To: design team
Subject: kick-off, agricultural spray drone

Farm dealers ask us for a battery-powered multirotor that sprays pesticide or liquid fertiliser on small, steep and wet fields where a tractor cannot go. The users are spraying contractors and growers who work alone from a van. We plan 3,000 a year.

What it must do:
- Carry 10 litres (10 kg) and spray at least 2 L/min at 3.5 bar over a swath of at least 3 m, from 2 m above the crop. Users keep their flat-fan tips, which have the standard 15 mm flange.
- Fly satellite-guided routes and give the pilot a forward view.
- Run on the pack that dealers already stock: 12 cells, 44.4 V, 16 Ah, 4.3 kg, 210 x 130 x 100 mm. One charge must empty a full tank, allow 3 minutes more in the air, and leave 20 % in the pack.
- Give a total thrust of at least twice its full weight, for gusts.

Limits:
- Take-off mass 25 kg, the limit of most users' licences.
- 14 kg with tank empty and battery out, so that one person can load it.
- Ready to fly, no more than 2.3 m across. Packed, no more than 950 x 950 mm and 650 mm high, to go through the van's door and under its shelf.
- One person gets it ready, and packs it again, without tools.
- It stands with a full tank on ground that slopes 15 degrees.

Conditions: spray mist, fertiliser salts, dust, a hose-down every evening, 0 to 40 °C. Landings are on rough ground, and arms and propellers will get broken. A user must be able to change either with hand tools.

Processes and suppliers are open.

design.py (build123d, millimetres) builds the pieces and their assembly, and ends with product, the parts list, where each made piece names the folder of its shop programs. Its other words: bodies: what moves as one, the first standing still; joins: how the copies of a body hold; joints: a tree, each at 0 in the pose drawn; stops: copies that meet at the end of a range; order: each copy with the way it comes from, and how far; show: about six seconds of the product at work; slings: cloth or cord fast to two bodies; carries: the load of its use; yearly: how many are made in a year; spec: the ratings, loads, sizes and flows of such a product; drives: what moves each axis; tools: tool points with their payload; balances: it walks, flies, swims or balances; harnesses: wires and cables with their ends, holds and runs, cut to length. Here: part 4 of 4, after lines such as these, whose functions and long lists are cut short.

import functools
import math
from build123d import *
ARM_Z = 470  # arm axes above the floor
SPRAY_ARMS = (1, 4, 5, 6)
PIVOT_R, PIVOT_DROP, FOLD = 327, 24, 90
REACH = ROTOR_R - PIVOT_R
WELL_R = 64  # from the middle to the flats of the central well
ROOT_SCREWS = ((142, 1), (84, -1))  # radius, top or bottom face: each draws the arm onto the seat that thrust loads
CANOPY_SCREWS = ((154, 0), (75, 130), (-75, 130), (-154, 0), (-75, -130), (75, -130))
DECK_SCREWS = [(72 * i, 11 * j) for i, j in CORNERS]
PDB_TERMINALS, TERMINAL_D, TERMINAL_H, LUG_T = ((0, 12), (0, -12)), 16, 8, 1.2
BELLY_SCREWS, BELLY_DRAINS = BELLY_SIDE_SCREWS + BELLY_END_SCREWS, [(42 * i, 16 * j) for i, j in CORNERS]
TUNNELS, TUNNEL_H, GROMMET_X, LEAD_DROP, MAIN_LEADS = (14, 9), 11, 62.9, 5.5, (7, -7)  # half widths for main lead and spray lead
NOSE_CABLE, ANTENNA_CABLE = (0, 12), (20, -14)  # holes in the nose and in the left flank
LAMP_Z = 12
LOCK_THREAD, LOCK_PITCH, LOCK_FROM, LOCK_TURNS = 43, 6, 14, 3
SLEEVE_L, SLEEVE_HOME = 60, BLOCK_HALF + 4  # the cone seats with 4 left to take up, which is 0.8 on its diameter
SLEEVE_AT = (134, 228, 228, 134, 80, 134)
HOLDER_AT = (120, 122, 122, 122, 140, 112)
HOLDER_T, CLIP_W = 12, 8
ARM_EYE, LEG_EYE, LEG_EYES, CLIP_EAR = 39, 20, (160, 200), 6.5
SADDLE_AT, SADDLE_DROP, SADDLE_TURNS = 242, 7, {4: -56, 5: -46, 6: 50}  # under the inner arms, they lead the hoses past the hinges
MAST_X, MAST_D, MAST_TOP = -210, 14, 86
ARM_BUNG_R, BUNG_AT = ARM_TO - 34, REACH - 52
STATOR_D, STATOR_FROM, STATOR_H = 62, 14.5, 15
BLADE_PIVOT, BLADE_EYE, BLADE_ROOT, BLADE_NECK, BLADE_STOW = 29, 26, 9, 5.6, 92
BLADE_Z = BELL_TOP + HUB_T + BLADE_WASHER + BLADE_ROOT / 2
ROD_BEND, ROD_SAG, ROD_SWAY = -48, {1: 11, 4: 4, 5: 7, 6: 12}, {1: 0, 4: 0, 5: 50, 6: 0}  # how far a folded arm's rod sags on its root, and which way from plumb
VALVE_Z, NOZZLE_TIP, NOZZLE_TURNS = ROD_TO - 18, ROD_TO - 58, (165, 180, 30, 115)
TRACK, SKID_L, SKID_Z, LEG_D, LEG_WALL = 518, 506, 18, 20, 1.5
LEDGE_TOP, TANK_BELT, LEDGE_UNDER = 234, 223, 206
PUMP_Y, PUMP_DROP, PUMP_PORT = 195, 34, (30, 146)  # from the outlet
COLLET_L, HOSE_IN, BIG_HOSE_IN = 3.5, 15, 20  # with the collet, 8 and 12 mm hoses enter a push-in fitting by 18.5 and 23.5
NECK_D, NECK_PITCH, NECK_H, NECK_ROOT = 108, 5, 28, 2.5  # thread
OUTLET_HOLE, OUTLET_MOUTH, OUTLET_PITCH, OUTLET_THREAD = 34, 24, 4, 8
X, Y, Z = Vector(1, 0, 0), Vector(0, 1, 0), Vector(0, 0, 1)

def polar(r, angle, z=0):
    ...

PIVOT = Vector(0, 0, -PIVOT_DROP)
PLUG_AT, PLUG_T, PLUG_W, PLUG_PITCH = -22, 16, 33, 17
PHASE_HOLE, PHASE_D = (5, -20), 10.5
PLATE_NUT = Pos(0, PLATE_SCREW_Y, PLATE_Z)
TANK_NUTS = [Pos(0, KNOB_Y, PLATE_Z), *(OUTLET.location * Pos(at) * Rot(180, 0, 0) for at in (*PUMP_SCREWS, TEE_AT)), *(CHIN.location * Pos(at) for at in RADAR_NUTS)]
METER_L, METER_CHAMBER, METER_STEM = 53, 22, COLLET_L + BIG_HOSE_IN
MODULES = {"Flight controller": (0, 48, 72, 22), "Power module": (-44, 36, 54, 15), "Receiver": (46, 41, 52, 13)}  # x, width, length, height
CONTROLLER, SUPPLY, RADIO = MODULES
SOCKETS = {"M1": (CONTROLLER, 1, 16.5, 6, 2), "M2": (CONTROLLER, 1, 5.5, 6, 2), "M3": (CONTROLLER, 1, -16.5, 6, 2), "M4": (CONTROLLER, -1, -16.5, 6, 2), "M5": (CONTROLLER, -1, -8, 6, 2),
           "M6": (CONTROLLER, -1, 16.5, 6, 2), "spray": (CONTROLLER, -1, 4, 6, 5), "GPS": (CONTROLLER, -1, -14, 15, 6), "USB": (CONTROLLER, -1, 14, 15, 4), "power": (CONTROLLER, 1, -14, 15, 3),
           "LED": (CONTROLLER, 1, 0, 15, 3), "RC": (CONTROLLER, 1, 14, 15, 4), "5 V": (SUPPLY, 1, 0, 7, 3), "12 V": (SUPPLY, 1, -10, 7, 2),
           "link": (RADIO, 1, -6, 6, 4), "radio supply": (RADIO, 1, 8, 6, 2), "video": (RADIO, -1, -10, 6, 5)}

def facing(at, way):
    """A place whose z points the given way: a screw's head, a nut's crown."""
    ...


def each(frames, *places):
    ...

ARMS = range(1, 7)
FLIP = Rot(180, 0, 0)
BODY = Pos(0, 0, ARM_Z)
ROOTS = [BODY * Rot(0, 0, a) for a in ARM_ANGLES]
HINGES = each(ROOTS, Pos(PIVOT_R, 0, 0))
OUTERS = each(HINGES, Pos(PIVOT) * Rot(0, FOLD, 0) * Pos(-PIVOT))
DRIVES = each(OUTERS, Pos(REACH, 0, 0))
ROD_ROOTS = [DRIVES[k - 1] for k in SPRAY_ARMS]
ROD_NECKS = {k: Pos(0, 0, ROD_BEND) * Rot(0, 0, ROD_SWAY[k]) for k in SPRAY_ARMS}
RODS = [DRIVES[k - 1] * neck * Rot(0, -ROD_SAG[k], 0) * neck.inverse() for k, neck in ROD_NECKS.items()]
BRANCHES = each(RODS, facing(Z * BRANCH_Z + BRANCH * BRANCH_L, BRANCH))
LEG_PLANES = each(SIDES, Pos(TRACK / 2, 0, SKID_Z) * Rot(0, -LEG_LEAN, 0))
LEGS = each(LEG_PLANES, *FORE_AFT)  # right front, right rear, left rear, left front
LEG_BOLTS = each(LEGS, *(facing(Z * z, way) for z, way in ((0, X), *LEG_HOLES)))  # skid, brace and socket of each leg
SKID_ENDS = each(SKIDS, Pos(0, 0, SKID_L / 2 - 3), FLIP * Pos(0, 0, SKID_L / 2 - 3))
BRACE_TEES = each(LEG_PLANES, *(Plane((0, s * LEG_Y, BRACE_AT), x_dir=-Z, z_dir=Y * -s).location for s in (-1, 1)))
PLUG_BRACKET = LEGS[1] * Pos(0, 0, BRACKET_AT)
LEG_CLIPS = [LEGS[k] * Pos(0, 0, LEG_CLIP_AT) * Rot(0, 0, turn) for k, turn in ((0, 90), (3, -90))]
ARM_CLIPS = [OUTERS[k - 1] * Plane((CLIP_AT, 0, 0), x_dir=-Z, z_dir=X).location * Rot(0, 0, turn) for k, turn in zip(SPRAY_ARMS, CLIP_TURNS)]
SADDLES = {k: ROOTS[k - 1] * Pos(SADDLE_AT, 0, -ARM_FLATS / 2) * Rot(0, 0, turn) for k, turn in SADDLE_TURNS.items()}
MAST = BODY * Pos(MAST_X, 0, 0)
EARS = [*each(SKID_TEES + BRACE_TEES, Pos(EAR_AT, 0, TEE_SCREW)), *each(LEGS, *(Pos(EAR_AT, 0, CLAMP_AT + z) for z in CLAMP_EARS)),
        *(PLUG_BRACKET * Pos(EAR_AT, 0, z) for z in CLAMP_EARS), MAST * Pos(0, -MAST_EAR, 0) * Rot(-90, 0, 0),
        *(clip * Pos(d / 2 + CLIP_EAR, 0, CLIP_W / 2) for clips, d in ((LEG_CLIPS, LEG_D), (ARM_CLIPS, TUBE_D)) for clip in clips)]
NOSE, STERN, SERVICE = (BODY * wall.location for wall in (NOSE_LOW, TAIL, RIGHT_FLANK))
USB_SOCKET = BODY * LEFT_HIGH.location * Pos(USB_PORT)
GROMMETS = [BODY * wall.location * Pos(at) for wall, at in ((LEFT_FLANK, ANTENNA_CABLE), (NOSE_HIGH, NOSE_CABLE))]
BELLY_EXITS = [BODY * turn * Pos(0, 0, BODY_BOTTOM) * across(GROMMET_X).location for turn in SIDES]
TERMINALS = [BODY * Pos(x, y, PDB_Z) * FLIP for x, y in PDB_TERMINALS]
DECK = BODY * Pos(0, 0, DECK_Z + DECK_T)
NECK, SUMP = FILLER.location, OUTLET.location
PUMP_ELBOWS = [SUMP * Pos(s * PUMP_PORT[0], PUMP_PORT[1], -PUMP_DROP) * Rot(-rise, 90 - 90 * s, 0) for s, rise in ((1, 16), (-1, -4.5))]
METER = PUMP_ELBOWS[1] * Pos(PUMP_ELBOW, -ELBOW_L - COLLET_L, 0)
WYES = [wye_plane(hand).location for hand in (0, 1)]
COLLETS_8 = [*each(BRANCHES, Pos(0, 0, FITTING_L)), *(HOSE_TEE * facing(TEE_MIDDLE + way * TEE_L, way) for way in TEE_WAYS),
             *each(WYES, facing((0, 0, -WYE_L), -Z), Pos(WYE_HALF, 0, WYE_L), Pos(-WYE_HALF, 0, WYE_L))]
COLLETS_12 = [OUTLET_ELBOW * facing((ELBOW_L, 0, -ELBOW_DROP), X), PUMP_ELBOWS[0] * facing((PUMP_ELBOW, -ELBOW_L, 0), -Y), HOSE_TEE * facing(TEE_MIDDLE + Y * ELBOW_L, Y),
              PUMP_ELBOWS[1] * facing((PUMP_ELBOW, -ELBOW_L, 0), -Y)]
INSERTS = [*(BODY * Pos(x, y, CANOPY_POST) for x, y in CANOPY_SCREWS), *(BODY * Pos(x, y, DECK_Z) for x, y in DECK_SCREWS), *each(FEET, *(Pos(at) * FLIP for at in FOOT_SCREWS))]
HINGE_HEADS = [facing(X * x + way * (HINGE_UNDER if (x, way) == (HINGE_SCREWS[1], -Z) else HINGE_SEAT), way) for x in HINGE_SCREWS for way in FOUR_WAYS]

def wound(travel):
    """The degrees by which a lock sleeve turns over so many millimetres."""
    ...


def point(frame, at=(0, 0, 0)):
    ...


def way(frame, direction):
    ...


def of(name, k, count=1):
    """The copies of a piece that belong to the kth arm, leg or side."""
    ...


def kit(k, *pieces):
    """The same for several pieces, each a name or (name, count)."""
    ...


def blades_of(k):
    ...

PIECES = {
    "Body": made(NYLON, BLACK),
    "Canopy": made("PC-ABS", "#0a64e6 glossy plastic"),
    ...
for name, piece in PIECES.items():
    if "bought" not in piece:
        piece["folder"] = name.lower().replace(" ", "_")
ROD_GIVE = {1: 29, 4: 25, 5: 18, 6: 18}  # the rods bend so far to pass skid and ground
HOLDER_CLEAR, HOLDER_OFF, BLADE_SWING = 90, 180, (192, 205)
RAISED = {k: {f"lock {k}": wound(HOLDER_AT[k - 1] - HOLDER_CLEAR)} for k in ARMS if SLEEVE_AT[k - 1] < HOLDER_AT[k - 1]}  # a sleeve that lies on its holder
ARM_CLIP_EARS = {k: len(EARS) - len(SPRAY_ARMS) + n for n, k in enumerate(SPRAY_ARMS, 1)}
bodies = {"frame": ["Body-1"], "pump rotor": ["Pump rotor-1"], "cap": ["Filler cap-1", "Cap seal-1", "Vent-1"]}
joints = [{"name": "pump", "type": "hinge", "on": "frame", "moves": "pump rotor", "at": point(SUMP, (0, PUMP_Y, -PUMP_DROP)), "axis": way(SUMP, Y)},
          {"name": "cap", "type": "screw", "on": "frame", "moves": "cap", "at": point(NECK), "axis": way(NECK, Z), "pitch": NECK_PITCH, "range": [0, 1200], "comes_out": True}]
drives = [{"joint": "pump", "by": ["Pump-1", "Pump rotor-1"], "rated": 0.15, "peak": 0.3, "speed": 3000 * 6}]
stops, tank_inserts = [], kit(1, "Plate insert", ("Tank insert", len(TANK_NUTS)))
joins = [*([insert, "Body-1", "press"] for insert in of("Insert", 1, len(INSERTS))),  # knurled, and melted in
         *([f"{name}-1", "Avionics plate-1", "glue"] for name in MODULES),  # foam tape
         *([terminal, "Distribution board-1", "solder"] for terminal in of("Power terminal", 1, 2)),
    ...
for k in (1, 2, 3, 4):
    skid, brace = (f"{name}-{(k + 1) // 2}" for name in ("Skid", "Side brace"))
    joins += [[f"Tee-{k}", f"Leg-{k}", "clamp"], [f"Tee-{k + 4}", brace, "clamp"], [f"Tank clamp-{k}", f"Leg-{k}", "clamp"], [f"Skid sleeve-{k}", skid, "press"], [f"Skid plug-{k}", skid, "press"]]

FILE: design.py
for k, hinge, outer, drive in zip(ARMS, HINGES, OUTERS, DRIVES):
    arm, rotor, tube_k, lock_travel = f"arm {k}", f"rotor {k}", f"Outer arm-{k}", wound(SLEEVE_AT[k - 1] - SLEEVE_HOME)
    lift = HOLDER_AT[k - 1] - HOLDER_CLEAR
    bared = {f"holder {k}.slide": lift, f"holder {k}.turn": HOLDER_OFF}
    opened = {**bared, f"fold {k}": FOLD}
    bodies[arm] = kit(k, "Knuckle", ("Friction washer", 2), "Outer arm", ("Arm rivet", 2), "Cable bung", "Drive base", "Clamp cap", ("Clamp screw", 4), "Drive lens",
                      "Thermal pad", "Motor controller", ("Controller screw", 2), "Potting", "Stator carrier",
                      ("Carrier screw", 4), "Phase grommet", "Stator", ("Bearing outer ring", 2))
    bodies[rotor] = kit(k, "Bell", ("Bearing inner ring", 2), "Shim", "Magnet ring", "Rotor shaft", "Circlip", "Hub", ("Hub screw", 4), ("Blade pin", 2), ("Blade washer", 2), ("Disc spring", 2),
                        "Bridge", ("Bridge screw", 2))
    bodies[f"sleeve {k}"], bodies[f"holder {k}"] = of("Lock sleeve", k), of("Blade holder", k)
    joints += [{"name": f"fold {k}", "type": "hinge", "on": "frame", "moves": arm, "at": point(hinge, PIVOT), "axis": way(hinge, -Y), "range": [0, FOLD], "holds_by": "hand",
                "after": {**bared, **({f"rod {k}": ROD_GIVE[k]} if k in SPRAY_ARMS else {})}},
               # The foam has no pivot: a hand pushes it up off the blade tips, pulls it off the tube and lays it on the ground
               {"name": f"holder {k}", "type": "turn-slide", "on": "frame", "moves": f"holder {k}", "at": point(outer, ((ARM_Z - PIVOT_DROP + HOLDER_AT[k - 1] + lift) / 2 - 0.2, 0, 120)),
                "axis": way(outer, -X), "about": way(outer, Y), "range": {"slide": [0, lift], "turn": [0, HOLDER_OFF]}, "comes_out": True, "holds_by": [f"Blade holder-{k}", tube_k],
                "after": {f"holder {k}.slide": lift, **RAISED.get(k, {})}},
               # The sleeve slides free along the tube, and is a screw only for its last four turns
               {"name": f"lock {k}", "type": "screw", "on": arm, "moves": f"sleeve {k}", "at": point(outer, X * SLEEVE_AT[k - 1]), "axis": way(outer, -X), "range": [0, lock_travel],
                "pitch": LOCK_PITCH, "comes_out": True, "after": opened},
               {"name": rotor, "type": "hinge", "on": arm, "moves": rotor, "at": point(drive), "axis": way(drive, Z if k % 2 else -Z),
                "after": {**opened, f"blade {k}a": BLADE_STOW, f"blade {k}b": BLADE_STOW}}]
    for tag, s, blade, bush, spring in zip("ab", (1, -1), blades_of(k), of("Blade bush", k, 2), of("Disc spring", k, 2)):
        bodies[f"blade {k}{tag}"] = [blade, bush]
        joins.append([blade, bush, "overmould"])
        joints.append({"name": f"blade {k}{tag}", "type": "hinge", "on": rotor, "moves": f"blade {k}{tag}", "at": point(drive, (0, s * BLADE_PIVOT, BLADE_Z)), "axis": way(drive, Z * -s),
                       "range": [0, BLADE_SWING[(k + (s > 0)) % 2]], "holds_by": [spring, blade], "after": opened})
    stops += [*({"joint": f"fold {k}", "at": at, "between": [f"Knuckle-{k}", f"Hinge housing-{k}"]} for at in (0, FOLD)),
              {"joint": f"lock {k}", "at": lock_travel, "between": [f"Lock sleeve-{k}", f"Hinge housing-{k}"]}]
    drives.append({"joint": rotor, "by": [f"Stator-{k}", f"Magnet ring-{k}"], "rated": 1.3, "peak": 3, "speed": 6500 * 6})
    joins += [[f"Root collar-{k}", f"Inner arm-{k}", "press"], *([bush, f"Hinge housing-{k}", "press"] for bush in kit(k, ("Pivot bush", 2), ("Block insert", 2))), [f"Knuckle-{k}", tube_k, "glue"],
              [f"Cable bung-{k}", tube_k, "press"], [f"Arm bung-{k}", f"Inner arm-{k}", "press"], [f"Phase grommet-{k}", f"Stator carrier-{k}", "press"],
              [f"Drive base-{k}", tube_k, "clamp"], [f"Clamp cap-{k}", tube_k, "clamp"], [f"Drive lens-{k}", f"Drive base-{k}", "glue"], [f"Stator-{k}", f"Stator carrier-{k}", "glue"],
              *([ring, f"Stator carrier-{k}", "press"] for ring in of("Bearing outer ring", k, 2)), [f"Rotor shaft-{k}", f"Bell-{k}", "press"], [f"Magnet ring-{k}", f"Bell-{k}", "glue"],
              *([layer, f"Drive base-{k}", "glue"] for layer in kit(k, "Thermal pad", "Potting")), *([ring, f"Rotor shaft-{k}", "press"] for ring in of("Bearing inner ring", k, 2)),
              [f"Circlip-{k}", f"Rotor shaft-{k}", "snap"], *([rivet, tube_k, "crimp"] for rivet in of("Arm rivet", k, 2))]
for n, (k, drive) in enumerate(zip(SPRAY_ARMS, ROD_ROOTS), 1):
    bodies[f"arm {k}"] += kit(n, "Arm clip", "Rod root", ("Rod bush", 2), ("Rod screw", 2)) + kit(ARM_CLIP_EARS[k], "Ear screw", "Ear nut")
    bodies[f"rod {k}"] = kit(n, "Rod inlet", "Rod fitting", "Small collet", "Rod tube", "Nozzle body", "Nozzle tip", "Nozzle cap")
    # The silicone root bends any way along its free length, and springs back straight
    joints.append({"name": f"rod {k}", "type": "hinge", "on": f"arm {k}", "moves": f"rod {k}", "at": point(drive, Z * ROD_BEND), "axis": way(drive * ROD_NECKS[k], Y),
                   "range": [0, ROD_GIVE[k]], "flexes": f"Rod root-{n}"})
    joins += [[f"Arm clip-{n}", f"Outer arm-{k}", "clamp"], [f"Rod inlet-{n}", f"Rod root-{n}", "snap"]]


# ---- Order of assembly ----
def put(names, frame=Pos(), direction=Z, travel=30, **more):
    return {"put": [names] if isinstance(names, str) else list(names), "from": way(frame, direction), "travel": travel, **more}


def driven(names, places, travel=20):
    """One step for each screw, nut or plug, which comes along its own axis."""
    return [put(name, place, Z, travel) for name, place in zip(names, places)]


def group(name, first, *steps):
    return {"group": name, "steps": [{"put": [first] if isinstance(first, str) else first}, *steps]}


def ear_steps(*numbers):
    return [step for n in numbers for step in (put(f"Ear screw-{n}", EARS[n - 1], -Y, 20), put(f"Ear nut-{n}", EARS[n - 1], Y, 10))]


def gear_steps(s):
    legs, plane = (2 * s - 1, 2 * s), LEG_PLANES[s - 1]

    def bolted(place):
        return [put(f"{name}-{n}", LEG_BOLTS[n - 1], out, travel) for n in (3 * (k - 1) + place for k in legs) for name, out, travel in (("Leg screw", Z, 40), ("Leg nut", -Z, 10))]

    return [group(f"skid {s}", f"Skid-{s}", *(step for k in legs for step in (
                put(f"Tee-{k}", SKID_ENDS[k - 1], Z, 220), put(f"Skid sleeve-{k}", SKID_ENDS[k - 1], Z, 180), put(f"Skid plug-{k}", SKID_ENDS[k - 1]))), *bolted(1)),
            group(f"gear {s}", f"Side brace-{s}", *(put(f"Tee-{k + 4}", BRACE_TEES[k - 1], -Z, 40) for k in legs), put(of("Leg", s, 2), plane, -Z, 120), *bolted(2),
                  put(f"Leg clip-{s}", plane, -Z, 320), *ear_steps(19 + s), put(of("Tank clamp", s, 2), plane, -Z, 280), put(f"@skid {s}", plane, -Z, 40),
                  *(put(f"Tank nut-{k}", BRACE_TEES[k - 1], -Z, 25) for k in legs), *ear_steps(*(n for k in legs for n in (k, k + 4, 2 * k + 7, 2 * k + 8))),
                  *([put("Plug bracket-1", plane, Z, 80), *ear_steps(17, 18), put("Battery plug-1", plane, Y)] if s == 1 else [])),
            put(f"@gear {s}", plane, -Z, 45), *bolted(3)]


def arm_steps(k):
    root, hinge, outer, drive = (frames[k - 1] for frames in (ROOTS, HINGES, OUTERS, DRIVES))
    (lower, upper), rivets = zip(of("Bearing outer ring", k, 2), of("Bearing inner ring", k, 2)), of("Arm rivet", k, 2)
    clip = [put(f"Arm clip-{SPRAY_ARMS.index(k) + 1}", outer, X, 160), *ear_steps(ARM_CLIP_EARS[k])] if k in SPRAY_ARMS else []
    return [group(f"bell {k}", f"Bell-{k}", put(f"Rotor shaft-{k}", drive, Z, 45), put(f"Magnet ring-{k}", drive, -Z), put(f"Shim-{k}", drive, -Z, 40)),
            group(f"motor {k}", f"Stator carrier-{k}", put(upper, drive), put(f"Phase grommet-{k}", drive, -Z), put(f"Stator-{k}", drive),
                  put(f"@bell {k}", drive, Z, 40), put(lower, drive, -Z), put(f"Circlip-{k}", drive, -Z, 10)),
            group(f"outer arm {k}", f"Outer arm-{k}", put(f"Cable bung-{k}", outer, X, 65),
                  put(f"Knuckle-{k}", outer, -X, 65), put(rivets[0], outer, -Z, 15), *(put(ring, outer, Y * s, 10) for ring, s in zip(of("Friction washer", k, 2), (1, -1))),
                  put(f"Lock sleeve-{k}", outer, X, 270), *clip, put(f"Drive base-{k}", drive, -Z),
                  put(f"Drive lens-{k}", drive, X, 10), put(f"Thermal pad-{k}", drive), put(f"Motor controller-{k}", drive), put(of("Controller screw", k, 2), drive),
                  put(f"@motor {k}", drive), put(of("Carrier screw", k, 4), drive, -Z), {"put": of("Potting", k), "in_place": "poured"},
                  put(f"Clamp cap-{k}", drive), put(rivets[1], drive, Z, 15), put(of("Clamp screw", k, 4), drive)),
            # The inner arm goes over the harness and its plugs first; then the bung is closed round the wires and pushed in. It comes out again with them.
            group(f"inner arm {k}", f"Inner arm-{k}", put(f"Arm bung-{k}", root, X, 50)),
            group(f"arm {k}", f"Hinge housing-{k}", *(put(bush, hinge, Y * s, 12) for bush, s in zip(of("Pivot bush", k, 2), (1, -1))), put(of("Block insert", k, 2)), put(of("Block screw", k, 2)),
                  put(f"@outer arm {k}", hinge, -Z, 40), put(f"Pivot bolt-{k}", hinge, -Y, 60), put(f"Pivot nut-{k}", hinge, Y, 12), put(f"@inner arm {k}", root, -X, 65),
                  *driven(of("Hinge screw", k, 8), each([hinge], *HINGE_HEADS), 10), *([put("Mast foot-1", root, -X, 165), *ear_steps(19)] if k == 4 else []),
                  put(f"Root collar-{k}", root, -X, 125)),
            put(f"@arm {k}", root, X, 260), *(put(screw, root, Z * up, 35) for screw, (_, up) in zip(of("Root screw", k, 2), ROOT_SCREWS))]


def propeller_steps(k):
    drive = DRIVES[k - 1]
    blades = [f"blade {k}{tag}" for tag in "ab"]
    return [*(group(name, bodies[name][1], put(bodies[name][0], drive, Z, 12)) for name in blades),  # moulded round their bushes
            *(put(names, drive) for names in (f"Hub-{k}", of("Hub screw", k, 4), of("Blade pin", k, 2), of("Blade washer", k, 2), *(f"@{name}" for name in blades),
                                              of("Disc spring", k, 2), f"Bridge-{k}", of("Bridge screw", k, 2))),
            {"put": of("Blade holder", k), "path": [way(drive, X * (90 - HOLDER_AT[k - 1])), way(drive, Z * 80)]}]


def rod_steps(n):
    at = RODS[n - 1]
    return [group(f"rod {n}", f"Rod inlet-{n}", put(f"Rod root-{n}", at), put(of("Rod bush", n, 2), ROD_ROOTS[n - 1], -Z, 15),
                  put(kit(n, "Rod fitting", "Small collet"), BRANCHES[n - 1]), put(f"Rod tube-{n}", at, -Z),
                  put(kit(n, "Nozzle body", "Nozzle tip", "Nozzle cap"), at, -Z)), {"put": [f"@rod {n}"], "path": [way(ROD_ROOTS[n - 1], Z * (-130 if n < 3 else -10)), [0, 0, -110]]},
            put(of("Rod screw", n, 2), ROD_ROOTS[n - 1], -Z, 15)]


inserts = of("Insert", 1, len(INSERTS))
upper_inserts = len(CANOPY_SCREWS) + len(DECK_SCREWS)
order = [
    {"put": ["Body-1"]}, put(inserts[:upper_inserts]), put(inserts[upper_inserts:], FLIP), *driven(of("Grommet", 1, 2), GROMMETS),
    put("Camera bracket-1", NOSE), put(of("Nose screw", 1, 2), NOSE), {"put": of("Nose nut", 1, 2), "path": [way(NOSE, Z * -6), [0, 0, 70]]},
    put(kit(1, "Camera", ("Camera lamp", 2)), NOSE), put(of("Camera screw", 1, 2), NOSE, -Y),
    put("Tail lamp-1", STERN), put("Tail lens-1", STERN), put("Service socket-1", USB_SOCKET), put("Service cover-1", SERVICE), put(of("Service screw", 1, 4), SERVICE),
    group("power board", "Distribution board-1", put(of("Power terminal", 1, 2), FLIP)), put("@power board", FLIP), put(of("Board screw", 1, 4), FLIP),
    *(step for k in ARMS for step in arm_steps(k)),
    put(of("Leg socket", 1, 4), FLIP), put(of("Socket screw", 1, 16), FLIP), *gear_steps(1), *gear_steps(2),
    put(of("Terminal screw", 1, 2), FLIP),
    group("cap", "Filler cap-1", put("Cap seal-1", NECK, -Z)),
    group("battery plate", "Battery plate-1", {"put": of("Battery strap", 1, 2), "in_place": "threaded"}),
    group("pump", ["Pump-1", "Pump rotor-1"], put(["Pump outlet elbow-1", "Large collet-2"], PUMP_ELBOWS[0], X), put(["Pump inlet elbow-1", "Large collet-4"], PUMP_ELBOWS[1], X), put("Flow meter-1", METER, -Y)),
    group("tank", "Tank-1", *driven(tank_inserts, (PLATE_NUT, *TANK_NUTS), 12),
          put("Filler neck-1", NECK), put("Outlet neck-1", SUMP, -Z),
          put("@battery plate"), put(["Plate screw-1", "Thumb screw-1"]),
          put("Neck ring-1", NECK, Z, 40), put("Strainer-1", NECK, Z, 70), put("@cap", NECK, Z, 20, lead=NECK_PITCH, at=point(NECK)), put("Tether-1", NECK, Z, 45),
          put("Vent-1", NECK), put("Tether screw-1", NECK, -X), put("Tether nut-1", NECK, X, 10),
          put("Outlet seal-1", SUMP, -Z), put("Outlet cap-1", SUMP, -Z, 20, lead=OUTLET_PITCH, at=point(SUMP)), put(["Outlet elbow-1", "Large collet-1"], SUMP, -Z),
          put("@pump", SUMP, -Z), put(of("Pump washer", 1, 4), SUMP, -Z), put(of("Pump screw", 1, 4), SUMP, -Z),
          put(["Hose tee-1", "Large collet-3", *of("Small collet", 3, 2)], SUMP, -Z, 45), put("Hose tee screw-1", SUMP, -Z)),
    put("@tank", FLIP, Z, 120), put(of("Tank spacer", 1, 4), FLIP, Z, 45), put(of("Tank washer", 1, 4), FLIP), put(of("Tank bolt", 1, 4), FLIP, Z, 55),
    put(of("Belly gasket", 1, 2), FLIP), put(["Main lead grommet-1", "Spray lead grommet-1"], FLIP), put("Belly cover-1", FLIP), put(of("Belly screw", 1, len(BELLY_SCREWS)), FLIP),
    {"put": ["Right hose-1", "Left hose-1"], "in_place": "threaded"},
    *({"put": [f"Hose wye-{n}", *of("Small collet", n + 2, 3)], "path": [way(WYES[n - 1], Z * (HOSE_IN + 6)), [50 * s, -60, -20]]} for n, s in ((1, 1), (2, -1))),
    *(step for n in (1, 2, 3, 4) for step in rod_steps(n)), put(of("Hose saddle", 1, len(SADDLES)), FLIP),
    put("Avionics plate-1"), put(of("Deck screw", 1, 4)), put([f"{name}-1" for name in MODULES]), put("Mast-1"), put("Satellite antenna-1"),
    put("Canopy gasket-1"), put("Canopy-1", travel=70), put(of("Canopy screw", 1, len(CANOPY_SCREWS))),
    *(step for k in ARMS for step in propeller_steps(k))]

show = [{"move": {**{f"holder {k}.slide": HOLDER_AT[k - 1] - HOLDER_CLEAR for k in ARMS}, **RAISED[5]}, "seconds": 0.3},
        {"move": {**{f"holder {k}.turn": HOLDER_OFF for k in ARMS}, **dict.fromkeys(RAISED[5], 0), **{f"rod {k}": ROD_GIVE[k] for k in SPRAY_ARMS}}, "seconds": 0.6},
        {"move": {f"fold {k}": FOLD for k in ARMS}, "seconds": 1.5},
        {"move": {**{f"rod {k}": ROD_SAG[k] for k in SPRAY_ARMS}, **{f"lock {k}": wound(SLEEVE_AT[k - 1] - SLEEVE_HOME) for k in ARMS}}, "seconds": 1.1},
        {"move": {f"blade {k}{tag}": BLADE_STOW for k in ARMS for tag in "ab"}, "seconds": 0.9},
        {"move": {"pump": 2160, **{f"rotor {k}": 2880 for k in ARMS}}, "light": True, "seconds": 3, "steady": True}]

# ---- Wiring and hoses ----
# 44.4 V, 79 A hovering at 25 kg and 87 A with 10 L aboard: battery, anti-spark plug, AWG6 lead, two M6 terminals, distribution board.
#   That path bears 180 A, which is 1.6 times a loaded hover's thrust, and 300 A for seconds.
#   Pulling that plug cuts all drives; there is no stop button. The pack, which is not fitted, has its own protection; the rotors have no fuse, as one that blew would drop the aircraft.
#   Instead each controller ends any pulse at 58 A, falls back to 30 A after 10 s or when hot, and stops a rotor that has stalled.
#   Each rotor, 13 to 14 A hovering and 50 A for seconds: XT60, AWG12 through the arm, its controller, three phase leads. The throttle comes from the flight controller; there are no brakes or encoders.
#   Each throttle's return wire ends on 100 ohms in its controller, so no motor current goes home through the flight controller.
#   Pump, 1.4 A: 4 A fuse, XT30, the controller in the pump, with its throttle and the flow meter's pulses in one sleeve.
#   Power module, 0.5 A: 2 A fuse, XT30.
# 12 V, 0.8 A: power module, receiver, camera and its lamps. Each motor controller makes its own 12 V and 3.3 V.
# 5 V, 0.9 A: power module, flight controller, and from there satellite antenna, tail lamp and flow meter.
def end(on, by, frame, at, out, **more):
    return {"on": f"{on}-1" if "-" not in on else on, "by": by, "at": point(frame, at), "out": way(frame, out), **more}


def socket(name, **more):
    owner, face, x, z, pins = SOCKETS[name]
    return end(owner, f"JST GH {pins}", DECK, (MODULES[owner][0] + x, face * MODULES[owner][2] / 2, z), Y * face, row=[1, 0, 0], keyed=f"flag marked {name}", **more)


def hold(frame, at, along, **by):
    return {**by, "at": point(frame, at), "along": way(frame, along)}


def led(frame, *places):
    return [point(frame, at) for at in places]


def thin(a, b, *cores, first=1):
    """Signal wires, pin to pin; each core by its net, colour and current."""
    return [[net, f"{a}.{first + n}", f"{b}.{n + 1}", f"AWG26 silicone {colour}", amps] for n, (net, colour, amps) in enumerate(cores)]


def pair(a, b, size, amps, plus="VBAT", pins=(1, 2)):
    return [[plus, f"{a}.2", f"{b}.{pins[0]}", f"{size} silicone red", amps], ["GND", f"{a}.1", f"{b}.{pins[1]}", f"{size} silicone black", amps]]


def patch(name, length, a, b, via, *cores, cover="twisted"):
    return {"name": name, "after": "Satellite antenna-1", "ends": {"a": a, "b": b}, "runs": [{"via": ["a", length, *led(BODY, *via), "b"], "cover": cover}], "wires": thin("a", "b", *cores)}


def arm_harnesses(k):
    root, hinge, outer, drive = (frames[k - 1] for frames in (ROOTS, HINGES, OUTERS, DRIVES))
    board = lambda ref, out=(-1, 0, 0.8): {"board": f"Motor controller-{k}", "ref": ref, "out": way(drive, Vector(out).normalized())}
    return [{"name": f"Arm {k}", "after": f"Motor controller-{k}",
             "ends": {"plug": {"board": "Distribution board-1", "ref": f"J{k}", "after": f"@arm {k}", "mm2": 4, "keyed": "all six are alike in use"},
                      "throttle": socket(f"M{k}", after="Flight controller-1"), "supply": board("J1"), "input": board("J2")},
             "holds": {"root": hold(root, (WELL_R - 8, 0, 2), X), "arm": hold(root, X * ARM_BUNG_R, X, by=f"Arm bung-{k}", after=f"@inner arm {k}"),
                       "drive": hold(outer, X * BUNG_AT, X, by=f"Cable bung-{k}")},
             "runs": [["plug", 38, "root"], ["throttle", 85 if k in (1, 4) else 60, "root"],
                      {"via": ["root", 229, "arm", 386, *led(hinge, X * 0, (17, 0, -7)), *led(outer, X * 10, X * 60, X * 200), "drive"], "cover": "braid"},
                      ["drive", 31, "supply"], ["drive", 28, "input"]],
             "wires": [*pair("plug", "supply", "AWG12", 18), *thin("throttle", "input", ("PWM", "white", 0.01), ("GND>PWMRET", "black", 0.01))]},
            {"name": f"Phases {k}", "after": f"Motor controller-{k}",
             "ends": {"bridge": board("J3", (0.1, 1, 0.4)), "windings": end(f"Stator-{k}", "lead", drive, (*PHASE_HOLE, STATOR_FROM), -Z)},
             # The leads are soldered with the motor beside the tub; their loop lies on the board, and the potting holds it there.
             "runs": [{"via": ["bridge", 78, *led(drive, (16, 16.5, -4.5), (5, 16, -4.5), (0.5, 6, -5), (0.5, -9, -5), (*PHASE_HOLE, 4)), "windings"], "dressed": True}],
             "wires": [[phase, f"bridge.{n}", f"windings.{n}", f"AWG14 silicone {colour}", 25] for n, (phase, colour) in enumerate(zip("UVW", ("blue", "yellow", "orange")), 1)]}]


def hose(d):
    return {"kind": "clear PU hose", "d": d, "from": "a", "to": "b"}


def port(name, collet, depth=HOSE_IN):
    return end(name, "fitting", collet, Z * -depth, Z)


def nozzle_hose(n, collet, *route):
    """From a wye up the front leg, and in a loop beside the hinge to the nth rod: lengths, holds, and points in the arm's frame."""
    hand, k = (collet - 3) // 3, SPRAY_ARMS[n - 1]
    eye = LEG_CLIPS[hand - 1] * Rot(0, 0, LEG_EYES[n % 2]) * Pos(LEG_EYE, 0, 0)
    holds = {"arm": hold(ARM_CLIPS[n - 1], (ARM_EYE, 0, CLIP_W / 2), Z, by=f"Arm clip-{n}")}
    if k in SADDLES:
        holds |= {"leg": hold(eye, Z * CLIP_W / 2, Z, by=f"Leg clip-{hand}"), "saddle": hold(SADDLES[k], Z * -SADDLE_DROP, X, by=f"Hose saddle-{n - 1}")}
    first, *via, last = [point(ROOTS[k - 1], at) if isinstance(at, tuple) else at for at in route]
    return {"name": f"Nozzle hose {n}", "ends": {"a": port(f"Hose wye-{hand}", COLLETS_8[collet]), "b": port(f"Rod fitting-{n}", COLLETS_8[n - 1])}, "holds": holds,
            "runs": [["a", first + HOSE_IN, *via, last + HOSE_IN, "b"]], "cables": [hose(8)]}


RED, GROUND = ("+5V", "red", 0.1), ("GND", "black", 0.1)
PUMP_TIES = {"low": 190, "middle": 300, "high": 366}  # along the left rear leg
harnesses = [
    *(harness for k in ARMS for harness in arm_harnesses(k)),
    {"name": "Main lead", "after": "@gear 2",
     "ends": {**{pole: end(f"Power terminal-{n}", "ring M6", TERMINALS[n - 1], Z * TERMINAL_H, X, row=[0, 0, -1]) for n, pole in ((1, "plus"), (2, "minus"))},
              "plug": end("Battery plug", "solder", PLUG_BRACKET, (PLUG_AT, -10, 0), -Y, row=way(PLUG_BRACKET, -Z), pitch=PLUG_PITCH)},
     "holds": {f"{pole} grip": hold(BELLY_EXITS[0], (x, -LEAD_DROP, 0), Z, by="Main lead grommet-1", after="Main lead grommet-1") for pole, x in zip(("plus", "minus"), MAIN_LEADS)},
     "runs": [[pole, 52, f"{pole} grip", 112, "plug"] for pole in ("plus", "minus")],
     "wires": [["VBAT", "plus.1", "plug.1", "AWG6 silicone red", 87], ["GND", "minus.1", "plug.2", "AWG6 silicone black", 87]]},
    {"name": "Spray", "after": "Tank bolt-1",
     "ends": {"plug": {"board": "Distribution board-1", "ref": "J8", "fitted_in_place": True}, "control": socket("spray", after="Flight controller-1"),
              "pump": end("Pump", "lead", SUMP, (-12, PUMP_PORT[1] + 107, -PUMP_DROP), Y), "meter": end("Flow meter", "lead", METER, polar(17.5, 45, -8) - Y * METER_CHAMBER, polar(1, 45))},
     "holds": {**{name: hold(LEGS[2], (0, -LEG_D / 2 - 3, at), Z, tie="Leg-3") for name, at in PUMP_TIES.items()}, "well": hold(BODY, (-48, -26, -24), (0.3, -0.9, 0.3)),
               "grip": hold(BELLY_EXITS[1], (0, -LEAD_DROP, 0), Z, by="Spray lead grommet-1", after="Spray lead grommet-1"),
               "can": hold(SUMP, (-26.5, PUMP_PORT[1] + 89, -PUMP_DROP), Y, by="tape", on="Pump-1"), "fork": hold(SUMP, (-48, PUMP_PORT[1] + 124, -PUMP_DROP), -X)},
     "runs": [["pump", 48, "fork"], {"via": ["meter", 150, *led(SUMP, (-62, 150, -24), (-40, 200, -30)), "can", 44, "fork"], "cover": "twisted"},
              {"via": ["fork", 215, [-150, 125, 135], [-192, 88, 160], "low", 111, "middle", 68, "high", 134, [-112, 76, 380], [-98, 45, 392],
                       *led(BODY, (-90, 10, -54)), "grip", 48, *led(BODY, (-52, -6, -41)), "well"], "cover": "braid"},
              ["well", 70, *led(BODY, (-25, -50, -10)), "plug"], ["well", 120, *led(BODY, (-14, -58, -5), (0, -60, 25)), "control"]],
     "wires": [*pair("plug", "pump", "AWG20", 1.4, "VPUMP"), ["PUMP", "control.1", "pump.3", "AWG26 silicone white", 0.01], ["GND", "control.2", "pump.4", "AWG26 silicone black", 0.01],
               *thin("control", "meter", RED, ("FLOW", "yellow", 0.01), GROUND, first=3)]},
    {"name": "Module supply", "after": "Power module-1", "ends": {"plug": {"board": "Distribution board-1", "ref": "J7"}, "module": end(SUPPLY, "lead", DECK, (-33, 27, 7), Y)},
     "runs": [["plug", 105, *led(BODY, (-4, 58, 25), (-22, 58, 38)), "module"]], "wires": pair("plug", "module", "AWG20", 0.5, "VAUX")},
    patch("Controller supply", 60, socket("5 V"), socket("power"), [(-30, 54, 48)], ("+5V", "red", 0.9), ("VOLTS", "yellow", 0.01), ("GND", "black", 0.9)),
    patch("Receiver supply", 185, socket("12 V"), socket("radio supply"), [(-48, 64, 32), (0, 78, 29), (48, 64, 32)], ("+12V", "red", 0.8), ("GND", "black", 0.8)),
    patch("Radio link", 55, socket("link"), socket("RC"), [(28, 54, 46)], ("SBUS", "white", 0.01), ("TX", "green", 0.01), ("RX", "yellow", 0.01), GROUND),
    patch("Tail lamp", 125, socket("LED"), end("Tail lamp", "lead", STERN, (0, LAMP_Z, -8), -Z), [(0, 90, 40), (0, 130, 29)], RED, ("LED", "green", 0.01), GROUND),
    patch("Camera", 155, socket("video"), end("Camera", "lead", NOSE, (*NOSE_CABLE, 3), -Z), [(32, -70, 34), (3, -126, 30)],
          ("+12V", "red", 0.5), ("D+", "green", 0.01), ("D-", "white", 0.01), ("LAMPS", "yellow", 0.01), ("GND", "black", 0.5)),
    patch("Service", 165, socket("USB"), end("Service socket", "lead", USB_SOCKET, Z * -7.3, -Z), [(0, -62, 55), (-45, -66, 53), (-82, -75, 35)], RED, ("D+", "green", 0.01), ("D-", "white", 0.01), GROUND),
    patch("Antenna", 400, socket("GPS"), end("Satellite antenna", "lead", MAST, (-9, -13, MAST_TOP + 2.2), -Z),
          [(-45, -66, 44), (-98, -66, 26), (-112, -68, -8), (-150, -74, -16), (-190, -46, -6), (-216, -22, 35)],
          RED, ("TX", "green", 0.01), ("RX", "yellow", 0.01), ("SCL", "white", 0.01), ("SDA", "blue", 0.01), GROUND, cover="sleeve"),
    # The tee is pushed onto its hose before it is screwed down.
    *({"name": name, "after": "@pump", "ends": {"a": a, "b": b}, "runs": [["a", *via, "b"]], "cables": [hose(d)]} for name, d, a, b, via in (
        ("Suction hose", 12, port("Outlet elbow", COLLETS_12[0], BIG_HOSE_IN), port("Flow meter", METER * facing(Y * -METER_L, -Y), BIG_HOSE_IN), [91]),
        ("Pressure hose", 12, port("Pump outlet elbow", COLLETS_12[1], BIG_HOSE_IN), port("Hose tee", COLLETS_12[2], BIG_HOSE_IN), [103]))),
    nozzle_hose(1, 7, 474, (180, -89, -255), (180, -88, -190), (186, -72, -122), (226, -42, -82), (279, -14, -98), (307, -2, -155), "arm", 151),
    nozzle_hose(2, 11, 182, (165, 84, -282), (184, 85, -242), "leg", 284, (139, 90, -112), (132, 96, -57), (162, 78, -18), (206, 44, -16),
                "saddle", 298, (274, -38, -27), (308, -62, -46), (333, -58, -89), (333, -35, -134), (321, -11, -176), "arm", 149),

    nozzle_hose(3, 10, 171, (161, -89, -283), (167, -103, -242), "leg", 230, (147, -65, -130), (157, -37, -97), (175, -8, -68), (204, 10, -40),
                "saddle", 296, (279, -32, -26), (318, -52, -46), (342, -50, -88), (339, -32, -133), (323, -14, -175), "arm", 141),
    nozzle_hose(4, 8, 155, (163, 104, -245), "leg", 234, (147, 65, -130), (157, 37, -97), (175, 8, -68), (204, -11, -40),
                "saddle", 299, (279, 34, -26), (318, 57, -45), (341, 56, -88), (338, 36, -133), (323, 16, -175), "arm", 143)]

TANK_HEAD, PUMP_BAR = 0.02, 3.5  # the tank is vented; the four nozzles give 2.6 L/min
THRUST = 102  # newtons from each rotor at 6,500 rpm and 2.8 N m; hovering at 25 kg takes 4,100 rpm and 1.1 N m
product = {
    "name": "Six-rotor crop sprayer", "yearly": 3000, "pieces": PIECES, "bodies": bodies, "joins": joins, "joints": joints, "stops": stops, "drives": drives, "order": order, "show": show,
    "harnesses": harnesses, "slings": [["Tether-1", "frame", "cap"]], "balances": True,
    "tools": [{"on": "Tank-1", "at": [0, -40, TANK_BELT], "payload_kg": 10}],
    "carries": [{"on": ["Tank-1"], "newtons": 100}, {"on": ["Battery plate-1"], "newtons": 42}],
    # The mass, without battery, is an estimate from those of frame, tank, drives and pump.
    "spec": {"grams": 12400, "volts": 44.4, "watts": 3900,
             "loads": [{"in": "Tank-1", "bar": TANK_HEAD}, {"in": "Rod inlet-1", "bar": PUMP_BAR}, {"joint": "fold 1", "newton_metres": round(THRUST * REACH / 1000)}],
             "flows": [{"of": "water", "bar": TANK_HEAD, "in": point(NECK, Z * 10), "out": point(COLLETS_12[0], -Z), "bore": 6},
                       {"of": "water", "bar": PUMP_BAR, "in": point(METER, Y * (1 - METER_L)), "out": point(COLLETS_12[1], -Z), "bore": 4},
                       *({"of": "water", "bar": PUMP_BAR, "in": point(collet, -Z), "out": point(at, Z * (NOZZLE_TIP + 3)), "bore": 1} for collet, at in zip(COLLETS_8, RODS))]},
}
